**Background**

Inspection and survey crews fly heavy cameras over roads, plants and power lines. Where people are below, they may fly only if a failed aircraft comes down slowly. They need a folding industrial quadcopter with a parachute kit that one person can carry, unfold and launch.

**Goals**

- Carry a 1.4 kg camera gimbal, shielded from the rotors' vibration.
- Fly for 0.9 h without a payload, on a 48 V supply.
- Cruise at 20 m/s.
- Lift at least 1.8 times the take-off weight at full power.
- Sense obstacles all round, by day and by night.
- On command, or when it senses a fall, stop the rotors and then release the canopy. The release mechanism must act within 0.4 s, and also when the aircraft's own power has failed.
- Fold its arms and change its battery by hand, without tools.

**Constraints**

- Yearly volume: 4,000.
- Open and with rotors turning: at most 1.7 m wide, 1.5 m long and 0.55 m high.
- Take-off mass, with payload and parachute: at most 14.5 kg. The canopy must be rated for that mass.
- The gimbal mates with a bayonet connector 44 mm across, which supplies 24 V at 4 A. It hangs 200 mm below the connector and must clear level ground.
- Protection IP55; air from -20 to 50 °C.

---

## What the limits ask of each rotor

At 14.5 kg each rotor carries 14.5 × 9.81 / 4 = 36 N in hover. The required reserve makes that 64 N. I size the arms for 77 N, the thrust expected at 4,400 rpm. For landing I assume 3 g, or 213 N on each leg.

The width limit allows large, slow propellers. They are 608 mm across, with hubs 926 mm apart in front and 752 mm at the rear.

## Choices that fix the layout

| Question | Chosen | Alternative, and why it loses |
|---|---|---|
| Rotor height | Below the arms | Above them, the wake strikes the tube: 28 × 304 mm, or 3% of each disc |
| Canopy | Behind the rear wall | On the roof it blocks the battery, which lifts out upward |
| Propeller | 608 mm | 635 mm tips pass only about 10 mm outside the parachute's side covers, not 23 mm |
| Ejection | Gas | 0.26 kg at 9 m/s needs 10.5 J. Over 46 mm a spring that ends slack would load the pod with about 460 N all its life |
| Fold lock | Threaded sleeve on a cone | A latch with 0.1 mm of play across 33 mm lets the rotor move 1.2 mm |
| Body | Moulded shells on cast frames | Open plates with spacers leave the electronics in the rain |

The fuselage stands 15° nose up on its skids, so it lies level when the aircraft tilts into fast flight.

## Arms that fold without play

Full thrust bends the front arm by 77 N × 403 mm = 31 N m at the sleeve. The carbon tube is 28 mm outside and 25.5 mm inside. At the knuckle's mouth it sees 27.4 N m / 673 mm³ = 41 MPa. Aluminium tubes of that section would add about 150 g over four arms.

The rear arms reach 320 mm from sleeve to rotor, so that the blade tips pass about 23 mm outside the parachute covers' outline. At 302 mm only about 6 mm would be left.

The root is bolted to the frame by four M4 screws. There the moment is 77 × 459 mm = 35 N m, or about 475 N on each of the two loaded screws.

Two 6 mm pins, one in each cheek of the fork, leave the middle free for the harness. The sleeve runs back 16 mm, and the arm then folds by 108° in front and 106° at the rear. The harness has 24 mm of slack in the tube; the fold draws 11 mm.

## Motors without gears

At 77 N a propeller takes about 2.2 N m, and the motor gives 2.25 N m at peak. At 110 rpm per volt, 48 V gives 5,280 rpm unloaded; 4,400 takes 40 V before losses. Whether a nearly empty pack still gives that is to be tested. Hover at 14.5 kg needs 2.2 × 36 / 77 = 1.0 N m against 1.3 N m rated. Two 698 bearings carry an 8 mm shaft, and thrust presses the bell toward its seat.

Each rotor leans 3 or 4° about its arm. Its spin is chosen so that drag and lean yaw the aircraft the same way. In front the lean adds about 575 × sin 4° = 40 mm of yaw arm to the 29 mm from drag.

## A battery in a wet room

Thirteen cells give 48.1 V × 23 Ah = 1,106 Wh. At 266 Wh/kg they cost more than common ones, which at this size and weight hold 20.25 Ah: 974 Wh, or only 0.81 h in the air. The pack slides up out of a bay with a watertight floor, which drains through two pipes. A lever on the roof turns 90° to free it. When it shuts, it rides up a ramp on the pack's lid and presses the pack home.

Four motors at 26 A draw 104 A, under the 125 A fuse. The battery board cannot carry that for long without overheating, so full power is for bursts. The flight controller reads the pack's current and throttles back to the supply's rated 60 A before the board overheats. That still lifts 2.2 × (60 / 104)^(2/3) = 1.5 times the weight at 14.5 kg. The safe length of a burst is to be tested.

A fan draws filtered air through the nose. At an estimated 2 l/s, the computer's 15 W warms it by 6 K. Most of the air leaves past the battery, the rest by a small hole in each shell.

## Throwing the canopy

A servo swings a sear off a sprung needle, which pierces a 12 g CO2 cartridge. The gas drives a piston on a 19 mm bore. The peak recoil is estimated at 760 N; 95 mm behind the frame that makes 72 N m. Hence the 4.76 mm bracket and the 5 mm wall in the rear yoke.

The sear needs an estimated 0.06 N m greased and 0.28 N m dry, against the servo's rated 0.3 N m. The kit has its own cell. Through the kit lead it also feeds the ground command's receiver, which would otherwise go dead with the aircraft's supply. Its 3.7 V × 1.2 Ah = 4.4 Wh carry board and receiver, an estimated 0.7 W, for about 6 h. Two slings run outside the shells to the front arm roots, so the opening shock goes into the cast front beam and not into the parachute's own mouldings. From the beam the shells carry it to the rest of the aircraft; that is to be tested.

## Legs and payload

The struts are carbon, 23 mm outside and 21 mm inside. At 3 g the strut sees about 80 MPa at its upper pin hole, without counting the ferrule bonded inside. A union nut releases each leg for transport.

The gimbal hangs on four silicone dampers between two bent plates, with safety cords in case a damper tears.

## Pieces at 4,000 a year

| Pieces | Material | Process and what it asks |
|---|---|---|
| Side shells, bulkhead, deck, sleeves, blades, piston | PA6-GF30 | Moulded; even walls, draft, rounded rib feet |
| Nose, head, belly, tail, pod | PC-ABS | Moulded; slanted camera holes drilled |
| Battery case and lid | PC-ABS V0 | Moulded; lid welded on after test |
| Keel, yoke, beam, motor mounts, leg sockets, propeller hubs | Aluminium A380 | Die-cast; seats and threads machined |
| Arm roots | Aluminium 6061-T6 | Forged with draft, then machined |
| Knuckles | Aluminium 7075-T6 | Turned, lugs milled |
| Gimbal plates | Aluminium 5052-H32 | Laser-cut and bent |
| Sear, striker | Stainless steel 420 | Cut or turned, then hardened |
| Skid caps | EPDM | Moulded, stripped off the core |

Tubes, motor kits, bearings, cells, cameras, radars, scanner, fans, servo, canopy and cartridge are bought.

## Building and opening it

Motors, arms and legs are built first. Power board and right shell go on the keel; bulkhead, deck and both frames are screwed to that shell before the left one closes the box. The arms are pinned on and plugged in while nose, head, tail and belly are open. The parachute goes on last, before the battery. A thumb screw cocks the striker and secures it for transport.

## Check against the brief

- **Size:** met; about 1,534 × 1,300 × 480 mm, against 1,700 × 1,500 × 550 mm.
- **Take-off mass:** not shown yet. The budget is 10.54 kg plus 1.4 kg. A fuller estimate of the pieces gives 11.8 kg, or 13.2 kg with payload, only 9% under the limit; to be weighed.
- **Thrust:** 4 × 77 / 142 N = 2.2 times the weight at 14.5 kg, in bursts; to be tested. Throttled back to 60 A it is 1.5 times, under the 1.8 asked at full power; if the safe burst proves too short, the battery board needs more switches and copper.
- **Flight time:** not shown. 0.9 h allows 1,229 W. Ideal hover power is 623 W at 10.54 kg but 738 W at 11.8 kg, where normal losses make it 48 V × 104 A × (28.9 / 77)^1.5 = 1,150 W. With an estimated 50 W for the electronics, the pack lasts 1,106 / 1,200 = 0.92 h, but only if emptied: 2% is left for landing, ageing and cold. Hover power and usable charge are to be measured; if the flight then falls short of 0.9 h, the pack needs more capacity or the airframe less mass.
- **Supply:** met, 48 V.
- **Cruise at 20 m/s:** to be tested. At 13.2 kg a 15° tilt gives 35 N against drag.
- **Payload:** connector, 24 V and 4 A met; the connector stands 226 mm above the ground, which leaves 26 mm under a gimbal of 200 mm, met at rest. Damping to be tested.
- **Obstacle sensing:** nine cameras, a laser scanner and three radars; coverage to be tested.
- **Parachute release:** 135° at 500°/s = 0.27 s against 0.4 s, met at the servo's rated speed with a greased sear; a dry one is the miss named below. When the aircraft's power has failed, the kit's own cell still drives the release; whether its board senses the fall by itself is to be tested. A command from the ground is met on paper then too, because the same cell feeds its receiver. The rotor stop and its sequence are to be tested.
- **Canopy rating:** met, 16 kg against 14.5 kg.
- **Folding and battery change by hand:** met; eight turns of its sleeve free each arm, and a quarter turn of the lever frees the pack.
- **IP55 and -20 to 50 °C:** to be tested. The screw heads have no seals; where water gets in, they need sealing washers. A hot cartridge's pressure needs a proof test, and the throw a test at -20 °C, where CO2 gives only about 20 bar.

Two more weak spots stay open. The canopy must come vacuum-packed, because some 500 cm³ is too little for packing by hand; its maker has still to confirm that 260 g goes in. A dry sear leaves the servo almost no reserve.

## Where the parachute can still fail

One need is missed: the servo must be rated for twice a dry sear, 0.56 N m, and still take under 0.4 s. Such a servo needs more room than the present one's 27 × 13 × 24 mm. Its size, its supply from the kit's 3.7 V cell and the housing round it have to be worked out. The model that follows does not have it yet, and that holds up its release.

design.py (build123d, millimetres) builds the pieces and their assembly, and ends with product, the parts list, where each made piece names the folder of its shop programs. Its other words: bodies: what moves as one, the first standing still; joins: how the copies of a body hold; joints: a tree, each at 0 in the pose drawn; stops: copies that meet at the end of a range; loops: pins that close a linkage; followers: pushed along until they touch; springs: their two ends; cables: drawn only; order: each copy with the way it comes from, and how far; show: about six seconds of the product at work; along: threaded on before the wire is fixed; yearly: how many are made in a year; spec: the ratings, loads, sizes and flows of such a product; drives: what moves each axis; tools: tool points with their payload; balances: it walks, flies, swims or balances. Part 1 of 5:

FILE: design.py
"""Folding industrial quadcopter with inverted motors and a gas-ejected parachute on its tail."""

import math
from functools import cache, partial

from build123d import *


X, Y, Z = Vector(1, 0, 0), Vector(0, 1, 0), Vector(0, 0, 1)
SIDES = (1, -1)  # right, left
DRAFT = 1
WALL = 2  # of mouldings
RIB_ROOT = 0.8  # the round at the foot of a moulded rib
SHUT_OFF = 4  # the lean of an opening's edge, along which a mould's halves shut on each other
SEAM_LEAN = 3  # the least for such an edge, taken where it shows
SEAM = 0.3  # between two covers
GASKET, MESH = 0.55, 0.3  # a bead of foam on a rim, which its seam squeezes by a third or more; filter cloth
PLATE = 3.04  # aluminium sheet
BOARD = 1.6
PITCHES = {2: 0.4, 2.5: 0.45, 3: 0.5, 4: 0.7, 5: 0.8, 6: 1}  # ISO 261 coarse
CLEAR = {2: 2.4, 2.2: 2.6, 2.5: 2.9, 2.9: 3.3, 3: 3.4, 4: 4.5, 6: 6.6}  # ISO 273 medium
PILOT = {2.2: 1.8, 2.9: 2.4}  # for thread-forming screws

# ---------------------------------------------------------------- skeleton
BODY_PITCH = 15  # nose up against the skids
BODY = Location((0, -176, 186), (BODY_PITCH, 0, 0))  # the fuselage's frame starts at its lower rear edge
DROOP = 3.5  # of every arm
# rotor: where arm and rotor axis cross; lean: of the rotor toward the nose, about the arm; reach: sleeve to rotor
FRONT = dict(rotor=(463, 342, 264), sweep=29, lean=4, reach=403, root=56, folds=-Y, fold=108)
REAR = dict(rotor=(376.1, -350, 299.9), sweep=-26.5, lean=-3, reach=320, root=34, folds=Y, fold=106)
ARMS = [(FRONT, 1), (FRONT, -1), (REAR, -1), (REAR, 1)]  # rotors 1 to 4
HANDS = (-1, 1, -1, 1)  # 1 turns counter-clockwise, seen from above; each rotor's drag then yaws the aircraft the same way as its lean
BLADE_ANGLES = (-30, -38, -68, -38)  # of each propeller, from its arm
LEG_FOOT = (215, 4, 14)  # where strut and skid cross
LEG_SPLAY, SKID_TOE = 34, 6


def tan(degrees):
    return math.tan(math.radians(degrees))


def polar(radius, degrees, z=0):
    return Vector(radius * math.cos(math.radians(degrees)), radius * math.sin(math.radians(degrees)), z)


def point(frame, *at):
    """A point of a frame, seen from outside it."""
    return (frame * Pos(Vector(*at))).position


def way(frame, *along):
    return point(frame, *along) - frame.position


def stand(at, out=Z, across=None):
    """A place whose z points along out: the seat of a screw's head, a lens or a plug."""
    return Location(Plane(Vector(at), x_dir=across, z_dir=Vector(out)))


def flip(vector, side):
    vector = Vector(vector)
    return Vector(side * vector.X, vector.Y, vector.Z)


def arm_frame(arm, side):
    """x runs out along the tube, to the rotor axis at 0."""
    return Pos(flip(arm["rotor"], side)) * Rot(0, 0, 90 - side * (90 - arm["sweep"])) * Rot(0, DROOP, 0)


def pod_frame(arm, side):
    """z is the rotor axis."""
    return arm_frame(arm, side) * Rot(-side * arm["lean"], 0, 0) * Rot(0, -DROOP, 0)


def hinge_frame(arm, side):
    """x runs out along the tube from the sleeve's inner face, z is the hinge's axis, and the arm folds toward y."""
    out = way(arm_frame(arm, side), X)
    return stand(point(arm_frame(arm, side), -arm["reach"], 0, 0), out.cross(way(BODY, arm["folds"])), out)


def seat_frame(arm, side):
    """The face on which an arm's root is bolted, in the fuselage's frame."""
    return BODY.inverse() * hinge_frame(arm, side) * Pos(-arm["root"], 0, 0)


def leg_frame(side):
    """z runs up the strut from the skid, x points outward."""
    return Pos(flip(LEG_FOOT, side)) * Rot(0, 0, 90 - 90 * side) * Rot(0, -LEG_SPLAY, 0)


def strut_frame(side):
    """z runs up the strut, y toward the nose over the skid: in this frame both legs are alike."""
    up = way(leg_frame(side), Z)
    return stand(flip(LEG_FOOT, side), up, way(skid_frame(side), Z).cross(up))


def skid_frame(side):
    """z runs along the skid toward the nose, x up the strut as nearly as it can."""
    ahead, up = flip(polar(1, 90 - SKID_TOE), side), way(leg_frame(side), Z)
    return stand(flip(LEG_FOOT, side), ahead, up - ahead * up.dot(ahead))


# ---------------------------------------------------------------- features that many pieces share
def cut(*solids):
    add(list(solids), mode=Mode.SUBTRACT)


def keep(solid):
    add(solid, mode=Mode.INTERSECT)


def inside_corners(piece, faces=None):
    """The sharp hollow edges of a piece, or those round some of its faces."""
    def hollow(edge, face):
        at, other = edge @ 0.5, [one for one in meeting[edge] if one != face]
        return bool(other) and face.normal_at(at).cross(other[0].normal_at(at)).dot(edge % 0.5) < -0.5

    meeting = {}
    for face in piece.faces():
        for edge in face.edges():
            meeting.setdefault(edge, []).append(face)
    return ShapeList(dict.fromkeys(edge for face in faces or piece.faces() for edge in face.edges() if hollow(edge, face)))


def faces_on(piece, plane):
    return [face for face in piece.faces().filter_by(plane) if abs(plane.to_local_coords(face.center()).Z) < 0.01]


def rooted(rib, wall, radius=RIB_ROOT):
    """A rib or boss that stands on the plane of a wall, with a round at its foot."""
    foot = faces_on(rib, wall)[0]
    slab = Solid.extrude(Face(foot.outer_wire().offset_2d(2 * radius)), foot.normal_at())
    both = (rib + slab).solid()
    return both.fillet(radius, inside_corners(both, faces_on(both, wall))) - slab


def peg(at, along, d, length, draft=0):
    """A boss, pin or hole, d across at its start, that narrows by its draft."""
    plane = Plane(Vector(at), z_dir=Vector(along))
    return Solid.make_cone(d / 2, d / 2 - length * tan(draft), length, plane) if draft else Solid.make_cylinder(d / 2, length, plane)


def rect(u0, u1, v0, v1):
    return [(u0, v0), (u1, v0), (u1, v1), (u0, v1)]


def about(u, v, wide, long):
    return rect(u - wide / 2, u + wide / 2, v - long / 2, v + long / 2)


def both_sides(half):
    """An outline from its right half."""
    return [*half, *((-u, v) for u, v in reversed(half) if u)]


def outline(corners, radius=0, plane=Plane.XY):
    face = Face(Wire.make_polygon([(*corner, 0) for corner in corners]))
    return plane * (face.fillet_2d(radius, face.vertices()) if radius else face)


ALONG_X, ALONG_Y = Plane.YZ, Plane((0, 0, 0), Z, Y)  # outlines in (y, z) and in (z, x)


def pad(corners, start, end, radius=0, draft=DRAFT, plane=Plane.XY):
    """An outline, extruded along its plane's normal from start to end, narrowing by its draft."""
    face, run = outline(corners, radius, plane.offset(start)), plane.z_dir * (end - start)
    if not draft:
        return Solid.extrude(face, run)
    return Solid.extrude_taper(face if face.normal_at().dot(run) > 0 else -face, run, draft)


def block(x0, x1, y0, y1, z0, z1):
    return Solid.make_box(x1 - x0, y1 - y0, z1 - z0, Plane((x0, y0, z0)))


def section(corners):
    """Half the section of a round piece, as (radius, z)."""
    return outline(corners, plane=Plane.XZ)


def faceted(facets, inset=0, radius=0):
    """A body bounded by facets (point, outward normal), each also mirrored to the left, with all edges rounded."""
    solid, radius = block(-300, 300, -300, 600, -300, 600), max(radius - inset, 0)
    for at, normal in facets:
        for side in SIDES if abs(Vector(normal).X) > 1e-6 else (1,):
            out = flip(normal, side).normalized()
            solid = solid.split(Plane(flip(at, side) - out * (inset + radius), z_dir=out), Keep.BOTTOM)
    return solid.offset_3d(None, radius, kind=Kind.ARC) if radius else solid


def lean(normal, toward, degrees=DRAFT):
    return Vector(normal).normalized() + Vector(toward) * tan(degrees)


def bore(at, along, d, depth, **more):
    """A hole that is drilled after casting or moulding."""
    return dict(at=Vector(at), along=Vector(along).normalized(), d=d, depth=depth, **more)


def tapped(at, along, m, depth):
    return bore(at, along, round(m - PITCHES[m], 2), depth + 3 * PITCHES[m], tap=m, tap_depth=depth)


def drill(holes):
    """Cuts such holes, each with its drill's point; a thread stands at its major diameter."""
    for hole in holes:
        r, depth = hole.get("ream", hole["d"]) / 2, hole["depth"]
        wide = [(hole["tap"] / 2, -0.5), (hole["tap"] / 2, hole["tap_depth"]), (r, hole["tap_depth"])] if "tap" in hole else [(r, -0.5)]
        tip = r / tan(118 / 2)
        if "countersink" in hole:
            wide = [(hole["countersink"] / 2 + 0.5, -0.5), (r, hole["countersink"] / 2 - r)]
        cut(stand(hole["at"], hole["along"]) * Solid.revolve(section([(0, -0.5), *wide, (r, depth), (0, depth + tip)]), 360, Axis.Z))


def turned(corners):
    """A plain round piece from half its section."""
    with BuildPart() as piece:
        revolve(section(corners), Axis.Z)
    return piece.part


def ring(inner, outer, z0, z1):
    return turned(rect(inner / 2, outer / 2, z0, z1))


def bare_board(corners, holes, d, wires=(), wire_d=4.4):
    """With its screw holes, and the holes into which heavy wires are soldered."""
    with BuildPart() as board:
        extrude(outline(corners, 2), BOARD, dir=Z)
        cut(*(peg((*at, 0), Z, d, BOARD) for at in holes), *(peg(at, Z, wire_d, BOARD) for at in wires))
    return board.part


# ---------------------------------------------------------------- standard parts
HEADS = {"ISO4762": {2: (3.8, 2), 3: (5.5, 3), 4: (7, 4)}, "ISO7380": {2.5: (4.7, 1.4), 3: (5.7, 1.65), 4: (7.6, 2.2)}, "TAPPING": {2.2: (4.2, 1.8), 2.9: (5.5, 2.4)}}
COUNTERSUNK = 2.24  # the head of an ISO 10642 screw, in diameters


@cache
def make_screw(name):
    standard, size = name.split()
    d, length = map(float, size.lstrip("M").split("x"))
    if standard == "ISO10642":
        return make_countersunk_screw(d, length)
    head, high = HEADS[standard][d]
    crown, shoulder = {"ISO4762": (0.9, 0.9), "ISO7380": (0.55, 0.3), "TAPPING": (0.65, 0.6)}[standard]
    tip, lead = (0.1 * d, 0.8 * d) if standard == "TAPPING" else (0.38 * d, 0.12 * d)
    with BuildPart() as screw:
        revolve(section([(0, -length), (tip, -length), (d / 2, lead - length), (d / 2, 0), (head / 2, 0), (head / 2, shoulder * high), (crown * head / 2, high), (0, high)]), Axis.Z)
        with BuildSketch(Plane.XY.offset(high)):
            RegularPolygon(0.22 * head, 6)
        extrude(amount=-0.55 * high, mode=Mode.SUBTRACT)
    return screw.part


def make_countersunk_screw(d, length):
    head = COUNTERSUNK * d
    with BuildPart() as screw:
        revolve(section([(0, -length), (0.4 * d, -length), (d / 2, 0.1 * d - length), (d / 2, (d - head) / 2), (head / 2, 0), (0, 0)]), Axis.Z)
        with BuildSketch():
            RegularPolygon(0.375 * d, 6)
        extrude(amount=-0.4 * d, mode=Mode.SUBTRACT)
    return screw.part


def make_o_ring(inner, cord):
    with BuildPart() as seal:
        Torus((inner + cord) / 2, cord / 2)
    return seal.part


# ---------------------------------------------------------------- folding joint, in the hinge's frame
TUBE_D, TUBE_BORE, BOND = 28, 25.5, 0.1
TUBE_START, TUBE_END = 16, -24  # from the sleeve's face, and from the rotor axis
TUBE_PEG, TUBE_PEG_D = -38, 4  # in the motor mount's saddle: the pod can neither turn nor slide off
HARNESS_WAVES = [(40, 0), (64, -16), (96, 20), (128, -20), (160, 20), (192, -16), (216, 0)]  # corners: 24 of slack in the tube, of which the fold draws 11
GRIP_D, GRIP_X, GRIP_WAYS = 27.5, (-52, -44), {"harness": ((0, 0), 6), "antenna": ((0, 6), 1.6), "radar": ((5, 7), 1.8)}
ROOT_SIZE, ROOT_RADIUS = 39.5, 8
FORK_HALF, FORK_BACK, FORK_FLOOR, FORK_RADIUS = 13.2, -13, -29, 8
NOSE_LENGTH, NOSE_END = 10, 7  # the root's lip under the sleeve reaches round three sides
NOSE_D, NOSE_CONE, SLEEVE_GAP = 34.5, 5, 0.6  # the sleeve seats on this cone, clear of the root's face, and so takes up all play
FORK_LEAD = (0.5, 1.2)  # across and deep: leads the wave washers in between the cheeks
PIN_AT, PIN_D, PIN_LENGTH, PIN_Z = (-14, 10), 6, 14, 6  # ISO 8734 6 x 14, one in each cheek: the harness crosses the axis between them, on a radius of 21
TUBE_KEY, TUBE_KEY_D, TUBE_KEY_LENGTH = (13, 0), 2, 16  # ISO 2338 2 x 16: stands in a notch of the tube's end, and sets the rotor's lean
ROOT_EYE = (-43, 7)  # place and size of the hole in the long root's side
ROOT_BOLTS = [(y, z) for y in (-8, 8) for z in (-16.5, 16.5)]
ROOT_DOWEL = (0, 16.5)  # ISO 2338 3 x 8
ROOT_WAY, LINER_BORE = 15, 13.4  # for the harness
ROOT_SEAL, COAX_OFFSET = (14.5, 8), 4.6  # diameter and length of the seal in a front root's bush, and where the antenna's lead passes it
LOCK_D, LOCK_PITCH, LOCK_THREAD = 33, 2, (14, 24)  # M33 x 2
SLEEVE_D, SLEEVE_LENGTH, SLEEVE_RIBS, SLEEVE_BAND = 40, 41, 30, 4
SLEEVE_TURNS = 8
DRAG_GROOVE = (32.5, 27.5, 29.5)  # diameter, from, to: its O-ring keeps the sleeve from shaking loose
KNUCKLE_D, KNUCKLE_END, KNUCKLE_SHOULDER, KNUCKLE_WAY = 30, 47, 3.5, 22
KNUCKLE_BEAD = (30.7, 1.7)  # diameter and length: the sleeve's O-ring stops against it
LUG_D, LUG_END, LUG_BACK, LUG_Z = 41, -21.5, -4, (6.5, 12.5)
HINGE_SPRING_D = 14  # a wave washer on each lug, fitted dry, holds the folded arm with 3 N m
NECK_HALF = FORK_HALF - 0.2
BUSH_D, BUSH_LENGTH, BUSH_PROUD = 8, 6, 0.5  # wrapped bush 6 x 8 x 6, whose end carries the wave washer
STOCK, DIE_DRAFT = 1, 5  # on forged faces that are machined, and of forged pockets


def fork_pocket(stock=0, draft=0):
    corners = rect(FORK_BACK + stock, ROOT_SIZE, stock - FORK_HALF, FORK_HALF - stock)
    return pad(corners, NOSE_LENGTH, FORK_FLOOR + stock, FORK_RADIUS, draft, ALONG_X)


def fork_lead_in(x, y0, y1):
    """Forged deep enough that the milled cheeks keep a chamfer at x."""
    (wide, deep), half = FORK_LEAD, FORK_HALF - STOCK - 1
    floor = x - deep * (FORK_HALF + wide - half) / wide
    wedge = pad([(FORK_HALF + wide, x), (-FORK_HALF - wide, x), (-half, floor), (half, floor)], y0, y1, draft=0, plane=ALONG_Y)
    return wedge & pad(rect(y0, 2 * ROOT_SIZE, -ROOT_SIZE, ROOT_SIZE), x, floor, draft=DIE_DRAFT, plane=ALONG_X)


def nose_radius(x):
    return NOSE_D / 2 - x * tan(NOSE_CONE)


def root_hollow(length):
    """The long root is cored out from its foot."""
    return [pad(about(0, 0, 35, 26), -length, -REAR["root"], 5, DIE_DRAFT, ALONG_X)] if length > REAR["root"] else []


def forged_root(length):
    size = ROOT_SIZE + 2 * length * tan(DRAFT)
    with BuildPart() as root:
        add(pad(about(0, 0, size, size), -length, 0, ROOT_RADIUS, plane=ALONG_X))
        add(peg((0, 0, 0), X, NOSE_D + 2 * STOCK, NOSE_LENGTH, 2) & pad(rect(-LOCK_D, NOSE_END, -LOCK_D, LOCK_D), 0, NOSE_LENGTH, draft=2, plane=ALONG_X))
        cut(fork_pocket(STOCK, DIE_DRAFT), *root_hollow(length))
        cut(fork_lead_in(0, NOSE_END, ROOT_SIZE), fork_lead_in(NOSE_LENGTH, LUG_BACK, NOSE_END + 1))
    return root.part


def root_holes(length):
    pin = bore((*PIN_AT, ROOT_SIZE / 2 + 0.3), -Z, PIN_D - 0.2, ROOT_SIZE + 3, ream=PIN_D - 0.02)
    return [pin, bore((-REAR["root"], 0, 0), X, ROOT_WAY, REAR["root"] + FORK_FLOOR + 0.5), bore((-length, *ROOT_DOWEL), X, 2.8, 6, ream=2.98),
            *(tapped((-length, y, z), X, 4, 9) for y, z in ROOT_BOLTS), *([bore((ROOT_EYE[0], ROOT_SIZE / 2 + 0.8, 0), -Y, ROOT_EYE[1], 5)] if root_hollow(length) else [])]


def make_root(length):
    with BuildPart() as root:
        add(forged_root(length))
        cut(fork_pocket(), peg((0, 0, 0), X, ROOT_SIZE, NOSE_LENGTH) - peg((0, 0, 0), X, NOSE_D, NOSE_LENGTH, NOSE_CONE))
        drill(root_holes(length))
    return root.part


def knuckle_outside():
    """As (radius, x), from the tube's end."""
    r = KNUCKLE_BEAD[0] / 2
    return [(r - 0.6, KNUCKLE_END), (r, KNUCKLE_END - 1.2), (r, LOCK_THREAD[1]), (LOCK_D / 2, LOCK_THREAD[1] - 1.2), (LOCK_D / 2, -SEAM), (LUG_D / 2, -SEAM), (LUG_D / 2, LUG_END)]


def knuckle_inside():
    r = TUBE_D / 2 + BOND
    return [(r + 0.3, KNUCKLE_END), (r, KNUCKLE_END - 0.3), (r, TUBE_START), (KNUCKLE_WAY / 2, TUBE_START)]


KNUCKLE_LAND = (KNUCKLE_D, LOCK_THREAD[1], KNUCKLE_END - KNUCKLE_BEAD[1])  # diameter, from, to: the O-ring drags on it over the sleeve's whole travel


def make_knuckle():
    with BuildPart() as knuckle:
        revolve(section([*knuckle_outside(), (0, LUG_END), (0, TUBE_START), *reversed(knuckle_inside())]).rotate(Axis.Y, 90), Axis.X)
        cut(peg((KNUCKLE_SHOULDER - 1, 0, 0), X, KNUCKLE_WAY, TUBE_START), ring(KNUCKLE_D, LOCK_D, *KNUCKLE_LAND[1:]).rotate(Axis.Y, 90))
        for low, high in ((-LUG_D, -LUG_Z[1]), (-LUG_Z[0], LUG_Z[0]), (LUG_Z[1], LUG_D)):
            cut(block(LUG_END, KNUCKLE_SHOULDER, -LUG_D, LUG_D, low, high))
        cut(block(LUG_END, KNUCKLE_SHOULDER, -LUG_D, LUG_BACK, -LUG_D, LUG_D))
        neck = pad(rect(FORK_BACK, LUG_D, -NECK_HALF, NECK_HALF), 0, NOSE_LENGTH + SEAM, FORK_RADIUS, 0, ALONG_X)  # its back butts on the root's nose
        cut(block(0, NOSE_LENGTH + SEAM, -LUG_D, LUG_D / 2, -LUG_D, LUG_D) - neck)
        drill(knuckle_holes())
    return knuckle.part


def knuckle_holes():
    return [bore((*PIN_AT, LUG_Z[1]), -Z, BUSH_D - 0.2, 2 * LUG_Z[1] + 2, ream=BUSH_D),
            bore((KNUCKLE_SHOULDER, *TUBE_KEY), X, TUBE_KEY_D - 0.15, TUBE_START - KNUCKLE_SHOULDER + 1, ream=TUBE_KEY_D - 0.02)]


def moulded_sleeve():
    grip, core = SLEEVE_LENGTH - 8, SLEEVE_D / 2 - 0.9
    with BuildPart() as sleeve:
        revolve(section([(LOCK_D / 2 - 0.2, SLEEVE_GAP), (SLEEVE_D / 2 - 0.2, SLEEVE_GAP), (SLEEVE_D / 2, SLEEVE_BAND), (core, SLEEVE_BAND), (core - 0.3, grip), (core - 1.6, SLEEVE_LENGTH),
                         (KNUCKLE_D / 2 - 0.2, SLEEVE_LENGTH), (KNUCKLE_D / 2 + 0.05, LOCK_THREAD[0] + 1), (LOCK_D / 2 - 0.35, LOCK_THREAD[0] - 1)]), Axis.Z)
        rib = pad(rect(core - 1.2, SLEEVE_D / 2 - 0.1, -1.2, 1.2), SLEEVE_BAND, grip, draft=0.6)
        add([rib.rotate(Axis.Z, 360 * k / SLEEVE_RIBS) for k in range(SLEEVE_RIBS)])
    return sleeve.part


def sleeve_bore(thread):
    """As (radius, z); thread is the diameter at which the thread stands."""
    (start, end), plain, minor = LOCK_THREAD, LOCK_D / 2 + 0.05, (LOCK_D - LOCK_PITCH) / 2
    cone = [(nose_radius(SLEEVE_GAP) + 0.4, SLEEVE_GAP), (nose_radius(SLEEVE_GAP + 0.4), SLEEVE_GAP + 0.4), (plain, (NOSE_D / 2 - plain) / tan(NOSE_CONE))]
    return [*cone, (plain, start - 1), (thread / 2, start), (thread / 2, end + 2), (minor, end + 2.01), (minor, SLEEVE_LENGTH)]


def make_sleeve():
    with BuildPart() as sleeve:
        add(moulded_sleeve())
        revolve(section([(0, SLEEVE_GAP), *sleeve_bore(LOCK_D), (0, SLEEVE_LENGTH)]), Axis.Z, mode=Mode.SUBTRACT)
        cut(ring(KNUCKLE_D, *DRAG_GROOVE))
    return sleeve.part


def tube_length(arm):
    return arm["reach"] - TUBE_START + TUBE_END


def tube_frame(arm, side):
    """The arm's frame, rolled with the rotor."""
    return pod_frame(arm, side) * Rot(0, DROOP, 0)


def make_arm_tube(arm):
    """With a hole for the motor mount's peg, and a notch for the key of the right knuckle and one for the left."""
    notch = block(0, KNUCKLE_SHOULDER + TUBE_KEY_LENGTH + 0.5, 0, TUBE_D, -TUBE_KEY_D / 2 - 0.02, TUBE_KEY_D / 2 + 0.02)
    with BuildPart() as tube:
        add(peg((0, 0, 0), X, TUBE_D, tube_length(arm)).moved(Pos(TUBE_END - tube_length(arm), 0, 0)))
        cut(peg((TUBE_END, 0, 0), -X, TUBE_BORE, tube_length(arm)))
        cut(peg((TUBE_PEG, 0, 0), -Z, TUBE_PEG_D, TUBE_D), *(tube_frame(arm, side).inverse() * hinge_frame(arm, side) * notch for side in SIDES))
        if arm is FRONT:
            cut(peg((RADAR_LEAD, 0, 0), Z, 6, TUBE_D))
    return tube.part


def make_harness_grip(*leads):
    """A slit bung near the tube's end: it seals the pod, and keeps the fold's pull off the soldered leads."""
    with BuildPart() as grip:
        add(peg((GRIP_X[0], 0, 0), X, GRIP_D, GRIP_X[1] - GRIP_X[0]))
        chamfer(grip.edges().filter_by(GeomType.CIRCLE), 1.5)
        cut(*(peg((GRIP_X[0], *at), X, d, GRIP_X[1] - GRIP_X[0]) for at, d in map(GRIP_WAYS.get, leads)))
    return grip.part


def make_root_seal():
    """A slit bung round harness and antenna lead: it keeps the weather in the fork out of the front beam."""
    d, length = ROOT_SEAL
    with BuildPart() as seal:
        add(peg((0, 0, 0), -X, d, length))
        chamfer(seal.edges().filter_by(GeomType.CIRCLE), 0.8)
        cut(peg((0, 0, 0), -X, 6, length), peg((0, 0, -COAX_OFFSET), -X, 1.4, length))
    return seal.part


def make_hinge_pin():
    r, lead = PIN_D / 2, 1.2
    with BuildPart() as pin:
        revolve(section([(0, 0), (r - lead * tan(15), 0), (r, lead), (r, PIN_LENGTH), (0, PIN_LENGTH)]), Axis.Z)
        fillet(pin.edges().group_by(Axis.Z)[-1], 0.5)
    return pin.part


def make_pin(d, length):
    return turned([(0, 0), (0.4 * d, 0), (d / 2, 0.1 * d), (d / 2, length - 0.1 * d), (0.4 * d, length), (0, length)])


# ---------------------------------------------------------------- motor pod, in the pod's frame
MOTOR_D = 85
MOUNT_TOP, MOUNT_UNDER, MOUNT_SKIRT = -18, -20.5, -26.5
CLAMP_END, CLAMP_HALF, CLAMP_FACE, CLAMP_FINS = -50, 16.4, 1.5, (-43.8, -48.2)
CLAMP_SCREWS = [(-34, y) for y in (-17.5, 17.5)]
CLAMP_RIB = -42.5  # the cover bears on the tube with its end wall, this rib and one between its screws
CLAMP_SEAT = 7  # height of the screws' heads
CLAMP_GAP, CLAMP_BITE = 0.3, 0.04  # under the cover's bosses, and how much smaller its seat is than the tube: the screws squeeze the tube
COVER_HALF, COVER_CENTRE, COVER_TOP, COVER_RADIUS, COVER_SKIRT, COVER_DRAFT = 21, 20, 19.5, 14, -24.3, 1.5
SEAL_RIB = COVER_SKIRT - 2.1  # carries the cover's gasket over the tube's end
LAMP_FACE, LAMP_SLOT, LAMP_SCREW = 39.3, 8, -13.5  # the flat at the pod's outer end
LAMP_TOP = {"front": 0, "rear": 13}
TOWERS = {"front": (27, 21, 77), "rear": (14.5, 38.5, 25)}  # x, diameter and top of the antenna's post
MOTOR_SCREWS = [polar(15, angle) for angle in (60, 120, 240, 300)]  # four M3 on a 30 circle, clear of the heat pad
ESC_Z, ESC_HOLES = -15, [(0, -13.5), (0, 13.5)]
PHASES = [polar(26, angle) for angle in (-23, 0, 23)]  # where the motor's leads come up
ESC_FEED, ESC_AUX = -13, (-15, 14)  # where the harness and the radar or antenna lead end
GROMMET = (2.5, 4.5, 2.5)  # bore, hole and wall
ESC_SUPPLY = [(ESC_FEED, y) for y in (2.8, -2.8)]  # plus and minus
HEAT_PAD, HEAT_PAD_X, HEAT_GAP = (9, 28, 1.5), 15.6, 1.1  # under all six transistors, and squeezed by a quarter
BANK_CAN, BANK_PITCH, BANK_Z = (10, 16), 10.2, 8  # three cans share the bridge's ripple of 7 A
ESC_OUTLINE = [(-20, -18), (24, -18), (30, -12), (30, 12), (24, 18), (-20, 18)]
CAP_D, CAP_SEAM, CAP_TOP, CAP_SPIGOT, CAP_FLOOR = 43, 33, 73, 39, 29


def along_tube(d, start, length):
    return Rot(0, DROOP, 0) * peg((start, 0, 0), -X, d, length)


def pedestal_limit():
    """The motor's round, carried up to the saddle."""
    return peg((0, 0, MOUNT_UNDER), Z, MOTOR_D, 30, -SEAM_LEAN)


def saddle_pocket(grown=0):
    half = CLAMP_HALF - 2.2 + grown
    room = pad(rect(CLAMP_END, TUBE_END + grown, -half, half), MOUNT_UNDER, CLAMP_FACE - 7 + grown, 2, 2) & peg((0, 0, MOUNT_UNDER), Z, MOTOR_D - 5.4 + 2 * grown, 30, 2)
    return room - along_tube(2 * (CLAMP_HALF - grown), 0, 60)


def cast_motor_mount():
    r = MOTOR_D / 2
    with BuildPart() as mount:
        add(along_tube(2 * CLAMP_HALF, TUBE_END, 30))
        for x in CLAMP_FINS:
            revolve(outline([(x - 1.3, 0), (x + 1.3, 0), (x + 1.3, CLAMP_HALF - 2), (x + 0.7, CLAMP_HALF + 2.5), (x - 0.7, CLAMP_HALF + 2.5), (x - 1.3, CLAMP_HALF - 2)],
                            plane=Plane.XY.offset(CLAMP_FACE)), Axis((0, 0, CLAMP_FACE), X))
        keep(pad(rect(CLAMP_END, TUBE_END - 2, -30, 30), CLAMP_FACE, MOUNT_TOP))
        add(pad(rect(CLAMP_END, TUBE_END + 3, -CLAMP_HALF - 0.8, CLAMP_HALF + 0.8), MOUNT_UNDER, CLAMP_FACE, 1.5) & pedestal_limit())
        revolve(section([(0, MOUNT_TOP), (r - 2, MOUNT_TOP), (r, MOUNT_UNDER), (r - 0.15, MOUNT_SKIRT), (r - 1.8, MOUNT_SKIRT), (r - 2.3, MOUNT_UNDER),
                         (22.3, MOUNT_UNDER), (22.1, MOUNT_UNDER - 1.5), (HUB_FLANGE / 2 + 0.2, MOUNT_UNDER - 1.5), (HUB_FLANGE / 2 + 0.05, MOUNT_UNDER), (0, MOUNT_UNDER)]), Axis.Z)
        add(block(-3.2, 3.2, r - 1.5, r, MOUNT_UNDER - 2.4, MOUNT_UNDER))  # the gate's land
        add([peg((x, y, MOUNT_UNDER), Z, 7.6, CLAMP_FACE - MOUNT_UNDER, DRAFT) for x, y in CLAMP_SCREWS])
        add([pad(rect(CLAMP_SCREWS[0][0] + 2, COVER_SKIRT - SEAM, *sorted((side * 15.5, side * COVER_HALF))), MOUNT_TOP, CLAMP_FACE) & saddle_way(SEAM) for side in SIDES])  # the cover's gasket runs up these
        cut(saddle_pocket(), along_tube(TUBE_D + BOND, TUBE_END, 50), pad(rect(TUBE_END - 3, TUBE_END + 6, -10, 10), CLAMP_FACE, -9, draft=3))
        add(Rot(0, DROOP, 0) * peg((TUBE_PEG, 0, -TUBE_D / 2 - 1), Z, TUBE_PEG_D + 0.14, 3, 5))
        add([peg((*at, MOUNT_TOP), Z, 6.4, ESC_Z - MOUNT_TOP, 3) for at in ESC_HOLES])
        add(pad(about(HEAT_PAD_X, 0, HEAT_PAD[0] + 0.6, HEAT_PAD[1] + 1), MOUNT_TOP, ESC_Z - HEAT_GAP, 2, 3))  # the speed controller gives its heat to this land
        add(pad(rect(31, LAMP_FACE - 2.2, -3.4, 3.4), MOUNT_TOP, LAMP_SCREW + 3.5, 1))
    return mount.part


def motor_mount_holes():
    return [*(tapped((x, y, CLAMP_FACE), -Z, 3, 9) for x, y in CLAMP_SCREWS), *(bore(at + Z * MOUNT_TOP, -Z, CLEAR[3], 4) for at in MOTOR_SCREWS),
            *(tapped((*at, ESC_Z), -Z, 2.5, 7) for at in ESC_HOLES), *(bore(at + Z * MOUNT_TOP, -Z, GROMMET[1], 4) for at in PHASES),
            tapped((LAMP_FACE - 2.2, 0, LAMP_SCREW), -X, 2.5, 7)]


def make_motor_mount():
    with BuildPart() as mount:
        add(cast_motor_mount())
        drill(motor_mount_holes())
    return mount.part


@cache
def pod_skin(kind, inset=0):
    """The pod's cover as one solid: a ridge over the tube, and the antenna's post flaring out of it."""
    x, d, top = TOWERS[kind]
    half, r, low = COVER_HALF - inset, d / 2 - inset, MOUNT_TOP
    tall = top - inset if kind == "front" else top
    with BuildPart() as plan:
        with BuildSketch(Plane.XY.offset(low)):
            SlotCenterPoint((CLAMP_END, 0), (COVER_CENTRE, 0), 2 * half)
        extrude(amount=top - low + 1, taper=COVER_DRAFT)
    with BuildPart() as skin:
        add(plan.part)
        split(bisect_by=Plane.XY.offset(COVER_TOP - inset), keep=Keep.BOTTOM)
        fillet(skin.edges().group_by(Axis.Z)[-1], COVER_RADIUS - inset)
        with BuildPart() as post:
            with BuildSketch(Plane((x, 0, 0), X, -Y)):
                with BuildLine():
                    neck = min(COVER_TOP + 7, top - 1) - inset / 2
                    Polyline((r + 5, COVER_TOP - 3 - inset), (r + 20, 1 - inset), (0, 1 - inset), (0, tall), (r - (tall - neck) * tan(0.7), tall), (r, neck))
                    RadiusArc((r, neck), (r + 5, COVER_TOP - 3 - inset), -14)
                make_face()
            revolve(axis=Axis((x, 0, 0), Z))
            if kind == "front":
                fillet(post.edges().group_by(Axis.Z)[-1], 3 - inset)
            keep(plan.part)
        split(bisect_by=Plane((LAMP_FACE - inset, 0, low), z_dir=lean(X, Z, COVER_DRAFT)), keep=Keep.BOTTOM)
        split(bisect_by=Plane((CLAMP_END + 1.3 * inset, 0, 0), z_dir=lean(-X, Z)), keep=Keep.BOTTOM)
    return skin.part


def saddle_way(less=0):
    return pad(rect(-70, COVER_SKIRT - less, -40, 40), MOUNT_TOP, CLAMP_FACE + CLAMP_GAP, draft=SEAM_LEAN)


def pod_openings(kind):
    """For the motor mount's saddle, the tube, the gasket over it, and the lamp."""
    return [saddle_way(), along_tube(TUBE_D - CLAMP_BITE, TUBE_END, 50), along_tube(TUBE_D + 2 * SEAM, TUBE_END, 5),
            pad(rect(LAMP_FACE - 6, LAMP_FACE + 4, -LAMP_SLOT / 2, LAMP_SLOT / 2), MOUNT_TOP, LAMP_TOP[kind] - 3, draft=SEAM_LEAN)]


def make_pod_cover(kind):
    with BuildPart() as cover:
        add(pod_skin(kind))
        cut(pod_skin(kind, WALL))
        ribs = [pad(about(x, 0, 2.2, 50), COVER_TOP, CLAMP_FACE, draft=0.6) for x in (SEAL_RIB, CLAMP_SCREWS[0][0], CLAMP_RIB)]
        ribs += [peg((x, y, COVER_TOP), -Z, 9.6, COVER_TOP - CLAMP_FACE, DRAFT) for x, y in CLAMP_SCREWS]
        add([rib & pod_skin(kind, WALL / 2) for rib in ribs])
        cut(*pod_openings(kind))
        split(bisect_by=Plane.XY.offset(MOUNT_TOP + SEAM))
        for x, y in CLAMP_SCREWS:
            cut(peg((x, y, COVER_TOP), -Z, 6.8, COVER_TOP - CLAMP_SEAT, DRAFT), peg((x, y, 0), Z, CLEAR[3], CLAMP_SEAT))
    return cover.part


def make_pod_gasket():
    """One closed loop: under the cover's rim, up its two edges, and along its rib over the tube."""
    skin, face, seat = pod_skin("rear"), CLAMP_FACE + CLAMP_GAP, TUBE_D + 2 * SEAM
    wall = skin - pod_skin("rear", WALL)
    rib = skin & block(SEAL_RIB - 0.9, SEAL_RIB + 0.9, -30, 30, face - GASKET, COVER_TOP)
    with BuildPart() as gasket:
        add(Pos(0, 0, SEAM - GASKET) * (wall & block(COVER_SKIRT - GASKET, 50, -30, 30, MOUNT_TOP, MOUNT_TOP + GASKET)))
        add((wall & saddle_way()) - saddle_way(GASKET))
        add(rib & (saddle_way() + along_tube(seat, TUBE_END, 5)))
        cut(along_tube(seat - 2 * GASKET, TUBE_END, 5))
    return gasket.part


LAMP = Pos(LAMP_FACE, 0, MOUNT_TOP) * Rot(0, -COVER_DRAFT, 0)  # the flat, from its lower edge


def make_lamp_lens(kind):
    high, screw = LAMP_TOP[kind] - MOUNT_TOP, LAMP_SCREW - MOUNT_TOP
    with BuildPart() as lens:
        add(pad(rect(-6.5, 6.5, 0.5, high), 0, 1.2, 4.5, 3, ALONG_X))
        add(pad(rect(-5.6, 5.6, screw + 3, high - 0.6), 1.2, 2.6, 4.2, 10, ALONG_X))
        foot = LAMP_SLOT / 2 - 0.1  # the plug fills the cover's slot, and is bedded in sealant
        add(pad(both_sides([(foot, SEAM), (foot - (high - 3) * tan(SEAM_LEAN), high - 3.2)]), 0, -2.1, 0.3, plane=ALONG_X))
        cut(peg((-3, 0, screw), X, CLEAR[2.5] + 0.2, 6))
    return lens.part


def make_antenna_seat():
    _, d, top = TOWERS["rear"]
    plug, r = d / 2 - WALL - 0.1, CAP_D / 2
    with BuildPart() as seat:
        add(turned([(plug - 0.1, top - 3), (plug, top), (d / 2, top), (r, CAP_FLOOR - 1), (r - 0.1, CAP_SEAM), (CAP_SPIGOT / 2 + 0.2, CAP_SEAM), (CAP_SPIGOT / 2 + 0.1, CAP_SEAM + 4),
                    (CAP_SPIGOT / 2 - 1.2, CAP_SEAM + 4), (CAP_SPIGOT / 2 - 1.4, CAP_FLOOR), (3, CAP_FLOOR), (3, CAP_FLOOR - WALL), (plug - 1.7, CAP_FLOOR - WALL), (plug - 1.6, top - 3)]))
        fillet(inside_corners(seat.part).filter_by_position(Axis.Z, CAP_FLOOR - WALL, CAP_FLOOR), WALL / 2)
    return seat.part


def make_antenna_cap():
    with BuildPart() as cap:
        add(peg((0, 0, CAP_SEAM), Z, CAP_D, CAP_TOP - CAP_SEAM, 0.8))
        fillet(cap.edges().group_by(Axis.Z)[-1], 2.5)
        chamfer(cap.edges().group_by(Axis.Z)[0], 0.4)
        cut(peg((0, 0, CAP_SEAM), Z, CAP_SPIGOT + 0.55, CAP_TOP - CAP_SEAM - WALL, 0.8))
        fillet(inside_corners(cap.part), WALL / 2)
    return cap.part


# ---------------------------------------------------------------- motor and propeller, in the pod's frame
BEARING = (8, 19, 6)  # 698
BEARING_Z = (-30, -44)  # their undersides
SLIP_SEAT = 19.02  # the lower bearing comes pressed on the shaft, and slides into this bore with retaining compound
HUB_FLANGE, HUB_FLANGE_UNDER, HUB_SHOULDER, HUB_SEAT, HUB_RELIEF = 40, -26, 26.5, 24, 16.5
STATOR_D, STATOR_Z, SLOTS, POLES = 76, (-40, -30), 24, 28
RING_D, RING_BORE, RING_Z, MAGNET = 84.6, 81.6, (-42, -27.2), 2.3
BELL_FLOOR, BELL_UNDER, BELL_STEP, BELL_STEP_D, BELL_BOSS, BELL_END = -49, -51.5, -54, 52, 14, -62.5
BELL_GROOVES = [(MOTOR_D - 0.8, z, z + 0.8) for z in (-45.4, -47.8)]  # diameter, from, to: two lines round the rim
SHAFT_TOP, SHAFT_COLLAR, SHAFT_GROOVE = -21.8, 11, (7.6, 0.9)  # groove to DIN 471, 8 x 0.8
PIVOT_R, PIVOT_D, BLADE_ROOT, BLADE_THICK = 18, 8, 20, 5
WASHER, WAVE = 1.6, 0.5  # PTFE washer and wave washer as fitted
BLADE_Z = BELL_STEP - WASHER - BLADE_THICK / 2
HUB_TOP = BLADE_Z - BLADE_THICK / 2 - WAVE
HUB_THICK = 3.5
# from the pivot: trailing edge, leading edge, thickness, pitch angle; a 24 x 11 inch propeller, whose tips pass beside the parachute however they flap
BLADE_ROWS = [(3, -8.5, 8.5, 4.4, 0), (16, -9, 9, 4.5, 0), (32, -15, 12, 5.2, 4), (52, -27, 18, 5.5, 13), (77, -36, 22, 5.2, 18), (112, -35, 22, 4.6, 16),
              (160, -30, 20, 3.6, 13.5), (210, -24, 17, 2.7, 11), (250, -19, 12, 2.1, 9.5), (274, -15, 7, 1.7, 8.5), (286, -10, -1, 1.4, 8)]
BLADE_EDGE = 0.9
BLADE_SWING = (122.3, 119.8)  # back and ahead, until the blade meets the bell's boss


def hub_outside():
    return [(HUB_SEAT / 2 - 0.4, BEARING_Z[1]), (HUB_SEAT / 2, BEARING_Z[1] + 0.4), (HUB_SEAT / 2, STATOR_Z[1]), (HUB_SHOULDER / 2, STATOR_Z[1]), (HUB_SHOULDER / 2, HUB_FLANGE_UNDER),
            (HUB_FLANGE / 2, HUB_FLANGE_UNDER), (HUB_FLANGE / 2, MOUNT_UNDER)]


def hub_inside():
    shoulder, seat = BEARING_Z[0] + BEARING[2], BEARING[1] / 2 - 0.004  # J7
    slip = [(SLIP_SEAT / 2 + 0.3, BEARING_Z[1]), (SLIP_SEAT / 2, BEARING_Z[1] + 0.3), (SLIP_SEAT / 2, BEARING_Z[0] - 1)]
    return [*slip, (seat, BEARING_Z[0] - 0.5), (seat, shoulder), (HUB_RELIEF / 2, shoulder), (HUB_RELIEF / 2, MOUNT_UNDER)]


def stator_hub_holes():
    return [tapped(at + Z * MOUNT_UNDER, -Z, 3, 6.5) for at in MOTOR_SCREWS]


def make_stator_hub():
    with BuildPart() as hub:
        revolve(section([*hub_outside(), *reversed(hub_inside())]), Axis.Z)
        drill(stator_hub_holes())
    return hub.part


SPACER = (HUB_RELIEF, BEARING[1] - 0.1, BEARING_Z[1] + BEARING[2], BEARING_Z[0])


def make_bearing_spacer():
    return ring(*SPACER)


def make_stator_core():
    low, high = STATOR_Z
    with BuildPart() as core:
        with BuildSketch(Plane.XY.offset(low)):
            Circle(STATOR_D / 2)
            Circle(STATOR_D / 2 - 1.5, mode=Mode.SUBTRACT)
            with PolarLocations(STATOR_D / 2, SLOTS, 180 / SLOTS):
                Rectangle(5, 2, mode=Mode.SUBTRACT)
            with PolarLocations(31, SLOTS):
                Rectangle(12, 3.2)
            Circle(26)
            with PolarLocations(19, 6):
                Circle(4.5, mode=Mode.SUBTRACT)
            Circle(HUB_SEAT / 2 + 0.02, mode=Mode.SUBTRACT)
        extrude(amount=high - low)
    return core.part


def make_stator_winding():
    low, high = STATOR_Z
    with BuildPart() as winding:
        coil = pad(rect(-3.2, 3.2, low - 2.5, high + 2.5), 26.5, 35.5, 2, 0, ALONG_X) - block(26, 36, -1.6, 1.6, low, high)
        add([coil.rotate(Axis.Z, 360 * k / SLOTS) for k in range(SLOTS)])
        add(ring(50, 55, high + 0.5, high + 2))  # the links between the coils
    return winding.part


def make_magnet_ring():
    low, high = STATOR_Z
    with BuildPart() as rotor:
        add(ring(RING_BORE, RING_D, *RING_Z))
        magnet = block(RING_BORE / 2 - MAGNET, RING_BORE / 2 + 0.2, -3.5, 3.5, low, high + 1)
        add([magnet.rotate(Axis.Z, 360 * k / POLES) for k in range(POLES)])
    return rotor.part


def bell_top():
    """The side toward the stator, from the rim inward."""
    spigot, r = RING_BORE / 2 - 0.03, MOTOR_D / 2
    return [(r, RING_Z[0]), (spigot, RING_Z[0]), (spigot, RING_Z[0] + 1.5), (spigot - 0.3, RING_Z[0] + 1.8), (spigot - 1.3, RING_Z[0] + 1.8), (spigot - 1.3, BELL_FLOOR + 1.5),
            (spigot - 2.8, BELL_FLOOR)]


def bell_under():
    """The side toward the propeller, from the boss outward."""
    r = MOTOR_D / 2
    return [(BELL_BOSS / 2 - 0.4, BELL_END), (BELL_BOSS / 2, BELL_END + 0.4), (BELL_BOSS / 2, BELL_STEP), (BELL_STEP_D / 2, BELL_STEP), (BELL_STEP_D / 2 + 1, BELL_UNDER),
            (r - 1.2, BELL_UNDER), (r, BELL_UNDER + 1.2)]


def bell_holes():
    drains = [bore(polar(36.5, 45 + 90 * k, BELL_UNDER), Z, 2.5, 4) for k in range(4)]  # the upturned bell would hold rain
    return [*(tapped((x, 0, BELL_STEP), Z, 4, 7) for x in (-PIVOT_R, PIVOT_R)), *drains]


def make_bell():
    with BuildPart() as bell:
        revolve(section([*bell_under(), *bell_top(), (BEARING[0] / 2, BELL_FLOOR), (BEARING[0] / 2, BELL_END)]), Axis.Z)
        cut(*(ring(d, MOTOR_D + 1, low, high) for d, low, high in BELL_GROOVES))
        drill(bell_holes())
    return bell.part


def shaft_sections(stock=0):
    """The journal from its top down to the collar, and the stub from its end up to the collar."""
    r, stub, collar = BEARING[0] / 2 + stock, BEARING[0] / 2 + 0.015 + stock, SHAFT_COLLAR / 2
    return ([(r - 0.3, SHAFT_TOP), (r, SHAFT_TOP - 0.3), (r, BEARING_Z[1]), (collar, BEARING_Z[1]), (collar, BELL_FLOOR)],
            [(stub - 0.4, BELL_END + 0.5), (stub, BELL_END + 1.3), (stub, BELL_FLOOR), (collar, BELL_FLOOR)])


def make_shaft():
    journal, stub = shaft_sections()
    groove = BEARING_Z[0] + BEARING[2]
    with BuildPart() as shaft:
        revolve(section([(0, SHAFT_TOP), *journal, *reversed(stub[:-1]), (0, stub[0][1])]), Axis.Z)
        cut(ring(SHAFT_GROOVE[0], SHAFT_COLLAR, groove, groove + SHAFT_GROOVE[1]))
    return shaft.part


def make_circlip():
    inner = SHAFT_GROOVE[0] / 2
    with BuildPart() as clip:
        with BuildSketch():
            with Locations((0, 0.3)):
                Circle(inner + 1.2)
            with Locations((0, -4.4)):
                Rectangle(6.6, 3.6)
            Circle(inner, mode=Mode.SUBTRACT)
            with Locations((0, -5)):
                Rectangle(1.8, 5, mode=Mode.SUBTRACT)
            with Locations((-2.1, -5.1), (2.1, -5.1)):
                Circle(0.6, mode=Mode.SUBTRACT)
        extrude(amount=0.8)
    return clip.part

def cast_propeller_hub():
    under = HUB_TOP - HUB_THICK
    with BuildPart() as hub:
        with BuildSketch(Plane.XY.offset(HUB_TOP)):
            SlotCenterToCenter(2 * PIVOT_R, 18)
            Circle(15)
        extrude(amount=-HUB_THICK, taper=2)
        add(peg((0, 0, under), -Z, 27, 0.8, 20))
        add([peg((x, 0, HUB_TOP), Z, PIVOT_D, BELL_STEP - HUB_TOP, DRAFT) for x in (-PIVOT_R, PIVOT_R)])
        cut(peg((0, 0, HUB_TOP), -Z, BELL_BOSS + 0.3, 1.8, 3))
    return hub.part


def propeller_hub_holes():
    return [bore((x, 0, HUB_TOP - HUB_THICK), Z, 4.1, 13) for x in (-PIVOT_R, PIVOT_R)]


def make_propeller_hub():
    with BuildPart() as hub:
        add(cast_propeller_hub())
        drill(propeller_hub_holes())
    return hub.part


def airfoil(x, trailing, leading, thick, pitch):
    """A cambered section; both edges keep a land, on which the mould parts."""
    camber = min(pitch / 8, 1) * 0.035 * (leading - trailing)
    stations = [(0, 0), (0.06, 0.62), (0.3, 1), (0.6, 0.8), (0.85, 0.4), (1, 0)] if pitch else [(0, 0), (0.06, 0.55), (0.3, 0.97), (0.6, 1), (0.85, 0.78), (1, 0)]
    faces = [[(x, y := leading + t * (trailing - leading), y * tan(pitch) + 4 * camber * t * (1 - t) + up * (BLADE_EDGE + (thick - BLADE_EDGE) * full) / 2)
              for t, full in stations] for up in (1, -1)]
    upper, lower = (Edge.make_spline(face, parameters=[t for t, _ in stations]) for face in faces)
    return Face(Wire([upper, Edge.make_line(faces[0][-1], faces[1][-1]), lower, Edge.make_line(faces[1][0], faces[0][0])]))


def make_blade(hand):
    """hand 1 lifts when it turns counter-clockwise, seen from above."""
    with BuildPart() as blade:
        loft([airfoil(*row) for row in BLADE_ROWS])
        add(peg((0, 0, -BLADE_THICK / 2), Z, BLADE_ROOT, BLADE_THICK))
        cut(peg((0, 0, -BLADE_THICK), Z, PIVOT_D + 0.2, 2 * BLADE_THICK))
        if hand < 0:
            mirror(about=Plane.XZ, mode=Mode.REPLACE)
    return blade.part


# ---------------------------------------------------------------- radar pod on a front arm, in the arm's frame
RADAR_X, RADAR_R, RADAR_TOP, RADAR_SPLIT = (-131, -53), 16.3, 26, 0.4
RADAR_SCREWS = [(x, y) for x in (-120, -64) for y in (-17, 17)]
RADAR_MIDDLE, RADAR_LEAD = sum(RADAR_X) / 2, -80
RADAR_SLOPE = 12
RADAR_FLANK = Pos(RADAR_MIDDLE, 15.5, 7) * Rot(RADAR_SLOPE, 0, 0)  # the hump's side


def radar_hump(inset=0):
    half = (RADAR_X[1] - RADAR_X[0]) / 2
    facets = [((0, 0, RADAR_TOP), Z), ((0, 0, -20), -Z), ((half - 3, 0, 14), (1, 0, 0.8)), ((half - 1.5, 0, 0), lean(X, Z, 2)),
              *(((0, side * 15.5, 7), lean(Y * side, Z, RADAR_SLOPE)) for side in SIDES)]
    return Pos(RADAR_MIDDLE, 0, 0) * faceted(facets, inset, 3)


def radar_half(lug):
    """Half a sleeve round the tube, with a flange and four lugs."""
    with BuildPart() as half:
        add(peg((RADAR_X[0], 0, 0), X, 2 * RADAR_R, RADAR_X[1] - RADAR_X[0]))
        keep(pad(rect(*RADAR_X, -30, 30), RADAR_SPLIT, 30))
        add(pad(rect(RADAR_X[0] + 6, RADAR_X[1] - 6, -18.5, 18.5), RADAR_SPLIT, 2.6, 2))
        add([peg((x, y, RADAR_SPLIT), Z, 5.6, lug, DRAFT) for x, y in RADAR_SCREWS])
    return half.part


def make_radar_cover():
    with BuildPart() as cover:
        add(radar_half(8))
        add(radar_hump() & block(-200, 0, -30, 30, RADAR_SPLIT, 40))
        cut(radar_hump(WALL), peg((0, 0, 0), -X, TUBE_D, 200))
        cut(*(peg((x, y, 0), Z, PILOT[2.2] + 0.1, 7.3, 0.6) for x, y in RADAR_SCREWS))
    return cover.part


def make_radar_clamp():
    with BuildPart() as clamp:
        add(radar_half(3))
        for x, y in RADAR_SCREWS:
            cut(peg((x, y, 20), -Z, 5.2, 17 - RADAR_SPLIT, DRAFT), peg((x, y, 0), Z, CLEAR[2.2], 5))
        cut(peg((0, 0, 0), -X, TUBE_D, 200))
    return clamp.part


def make_radar_window():
    with BuildPart() as window:
        add(pad(rect(3.5, 15, -16, 16), 0, 1.5, 2, 10, ALONG_Y))
    return window.part


# ---------------------------------------------------------------- fuselage, in its own frame
HALF, SHELL_RIM, FRAME_HALF = 65, 61, 60  # of the shells, outside and at their rims, and of the frames between them
SILL, TOP, BELLY, ROOF = 22, 160, 1, 198  # lower and upper seam, underside, top of the head
TAIL_FLAT, TAIL_CORNER = 40, 13  # the tail's corners are chamfered
YOKE_UNDER, YOKE_FRONT, YOKE_EAR = 109, 40, 62
BEAM_BACK, BEAM_FRONT, BEAM_TOP, BEAM_EAR, BEAM_LEVEL = 292, 345, 50, 222, 256  # the last above the floor
SEAT_WALL = 5  # behind an arm's root
HEAD_BACK, HEAD_BREAK = 181, 290
NOSE_DEPTH, NOSE_FLAT = 32, 38
KEEL_Z, KEEL_Y, KEEL_RIB, KEEL_EAR = (24.5, 26.5), (21, 288), 49, 5
LEG_SCREWS, LEG_BAY = [(y, z) for y in (166, 212) for z in (9, 33)], (159, 219)
EAR_CHAMFER = ((HALF, 0, KEEL_EAR + 0.8), lean(-Z, X, LEG_SPLAY + 1))  # under an ear the belly clears the leg's socket
KEEL_SCREW = (190, 33)  # ties a shell to the keel, under the leg's socket
WINDOW = [(20, 29), (136, 29), (132, 66), (62, 101), (32, 106), (20, 97)]
BAY_GAP, BAY_FRONT, GUIDE_HALF = 0.5, 178, 48  # round the battery, the bulkhead's back, and the blank of the shells' guides
YOKE_SCREWS, BEAM_SCREWS = [(52, 116), (52, 152)], [(229, 40), (284, 40)]
SPIGOT_D, SPIGOT_LENGTH, EAR_RIB = 8, 1.8, 50.6  # the shells' bosses enter the ears, and take the arms' moments off the screws
DECK_SCREWS, BULKHEAD_SCREWS = [(279, 84), (318, 67)], [(184, 50), (184, 149)]
HEAD_SCREWS, NOSE_SCREWS = [(204, 151), (346, 151)], [(333, 75)]
SCREW_SEAT = HALF - 3  # floor of the shells' counterbores
BLISTER = ((57, 216, 144), (57, 298, 103))
BRACKET_SCREWS = [(20, 94), (29, 149)]  # a driver reaches the lower pair under the parachute's housing
SCREW_PADS, SCREW_PAD = [*DECK_SCREWS, HEAD_SCREWS[1]], 1.2  # these screws sit in raised blends
NOSE_RIB, NOSE_RIB_BACK = (74, 93), 23.5  # a short rib stands plumb over the lowest of them
GROOVE_X, GROOVE_RIB, GROOVE_PLAY = 57.5, 1.6, 0.1  # grooves in the shells take the edges of bulkhead and deck
GROOVE_ROOT = 0.6  # the round at the feet of the shells' ribs and rims, which clears the edges of bulkhead and keel
TAIL_SCREWS, TAIL_SCREW_Z = [(26, -1.6), (-26, -1.6)], 17.6
BELLY_SCREWS = [(side * KEEL_RIB, y) for y in (46, 146, 246) for side in SIDES]
BAY_DRAINS, DRAIN_D, DRAIN_PIPE = [(-14, 8), (14, 8)], 4, 7.6  # two pipes lead the battery bay's water from its low end through the dry belly
CHIMNEY_AT, CHIMNEY_BORE, CHIMNEY_TOP = (33, 12.5), 12.2, 34  # each rear harness leaves the belly by a seal that stands above that water
CHIMNEY_SEAL, CHIMNEY_FLARE = (6, 12.8, 9.5), (10, 5.5)  # bore, diameter and length; the mouth of its bell, in which the harness bends, and its depth
BEAM_SILL, BEAM_BEAD = 5, 0.65  # the wall against which the belly ends, and the gasket's height on the beam's top
VENT_X, VENT_Z, VENT_FLOOR = (42, 57), (59, 100), 9.5
UP = way(BODY.inverse(), Z)  # the plumb line, and level ahead, in the fuselage's frame
AHEAD = way(BODY.inverse(), Y)


def nose_at(z):
    """The side shells' front edge, which stands plumb."""
    return 337 + (z - BEAM_TOP) * tan(BODY_PITCH)


def beam_back_at(z):
    return BEAM_BACK + (BEAM_TOP - z) * tan(DRAFT)


def seat_facet(arm, inset=0):
    seat = seat_frame(arm, 1)
    return point(seat, -inset, 0, 0), way(seat, X)


def seat_holes(arm):
    """For the bolts, dowel and harness of both roots."""
    places = [*((at, CLEAR[4]) for at in ROOT_BOLTS), (ROOT_DOWEL, 3.1), ((0, 0), ROOT_WAY)]
    return [bore(point(seat_frame(arm, side), 0, *at), -way(seat_frame(arm, side), X), d, SEAT_WALL + 0.5) for side in SIDES for at, d in places]


def ear_x(arm, z):
    """Where a shell's boss meets the drafted ear of the yoke or the beam."""
    return FRAME_HALF - (z - YOKE_UNDER if arm is REAR else BEAM_TOP - z) * tan(DRAFT)


def ear_holes(arm, screws):
    """A seat for each of the shells' spigots, and the thread behind it."""
    places = [((side * ear_x(arm, z), y, z), -X * side) for side in SIDES for y, z in screws]
    return [hole for at, along in places for hole in (tapped(at, along, 3, 10), bore(at, along, SPIGOT_D, SPIGOT_LENGTH + 0.3))]


def ear_ribs(screws, start, end):
    """Inside the ears, behind their threads."""
    return [pad(about(side * (EAR_RIB + 5), y, 10, 8.4), start, end) for side in SIDES for y in sorted({y for y, _ in screws})]


def battery_bay():
    """Everything that guides the battery is cut back to this room."""
    back, front = BATTERY_Y
    return pad(rect(-BATTERY_HALF - BAY_GAP, BATTERY_HALF + BAY_GAP, back - BAY_GAP, front + BAY_GAP), COLLAR_Z[0], KEEL_Z[1], 6, BATTERY_DRAFT)


def shell_screws():
    """y, z, the screw, and the x at which its boss ends."""
    return [*((y, z, 3, ear_x(REAR, z) + 0.03) for y, z in YOKE_SCREWS), *((y, z, 3, ear_x(FRONT, z) + 0.03) for y, z in BEAM_SCREWS),
            *((y, z, 2.9, FRAME_HALF) for y, z in DECK_SCREWS + BULKHEAD_SCREWS), *((y, z, 2.2, FRAME_HALF) for y, z in HEAD_SCREWS + NOSE_SCREWS)]
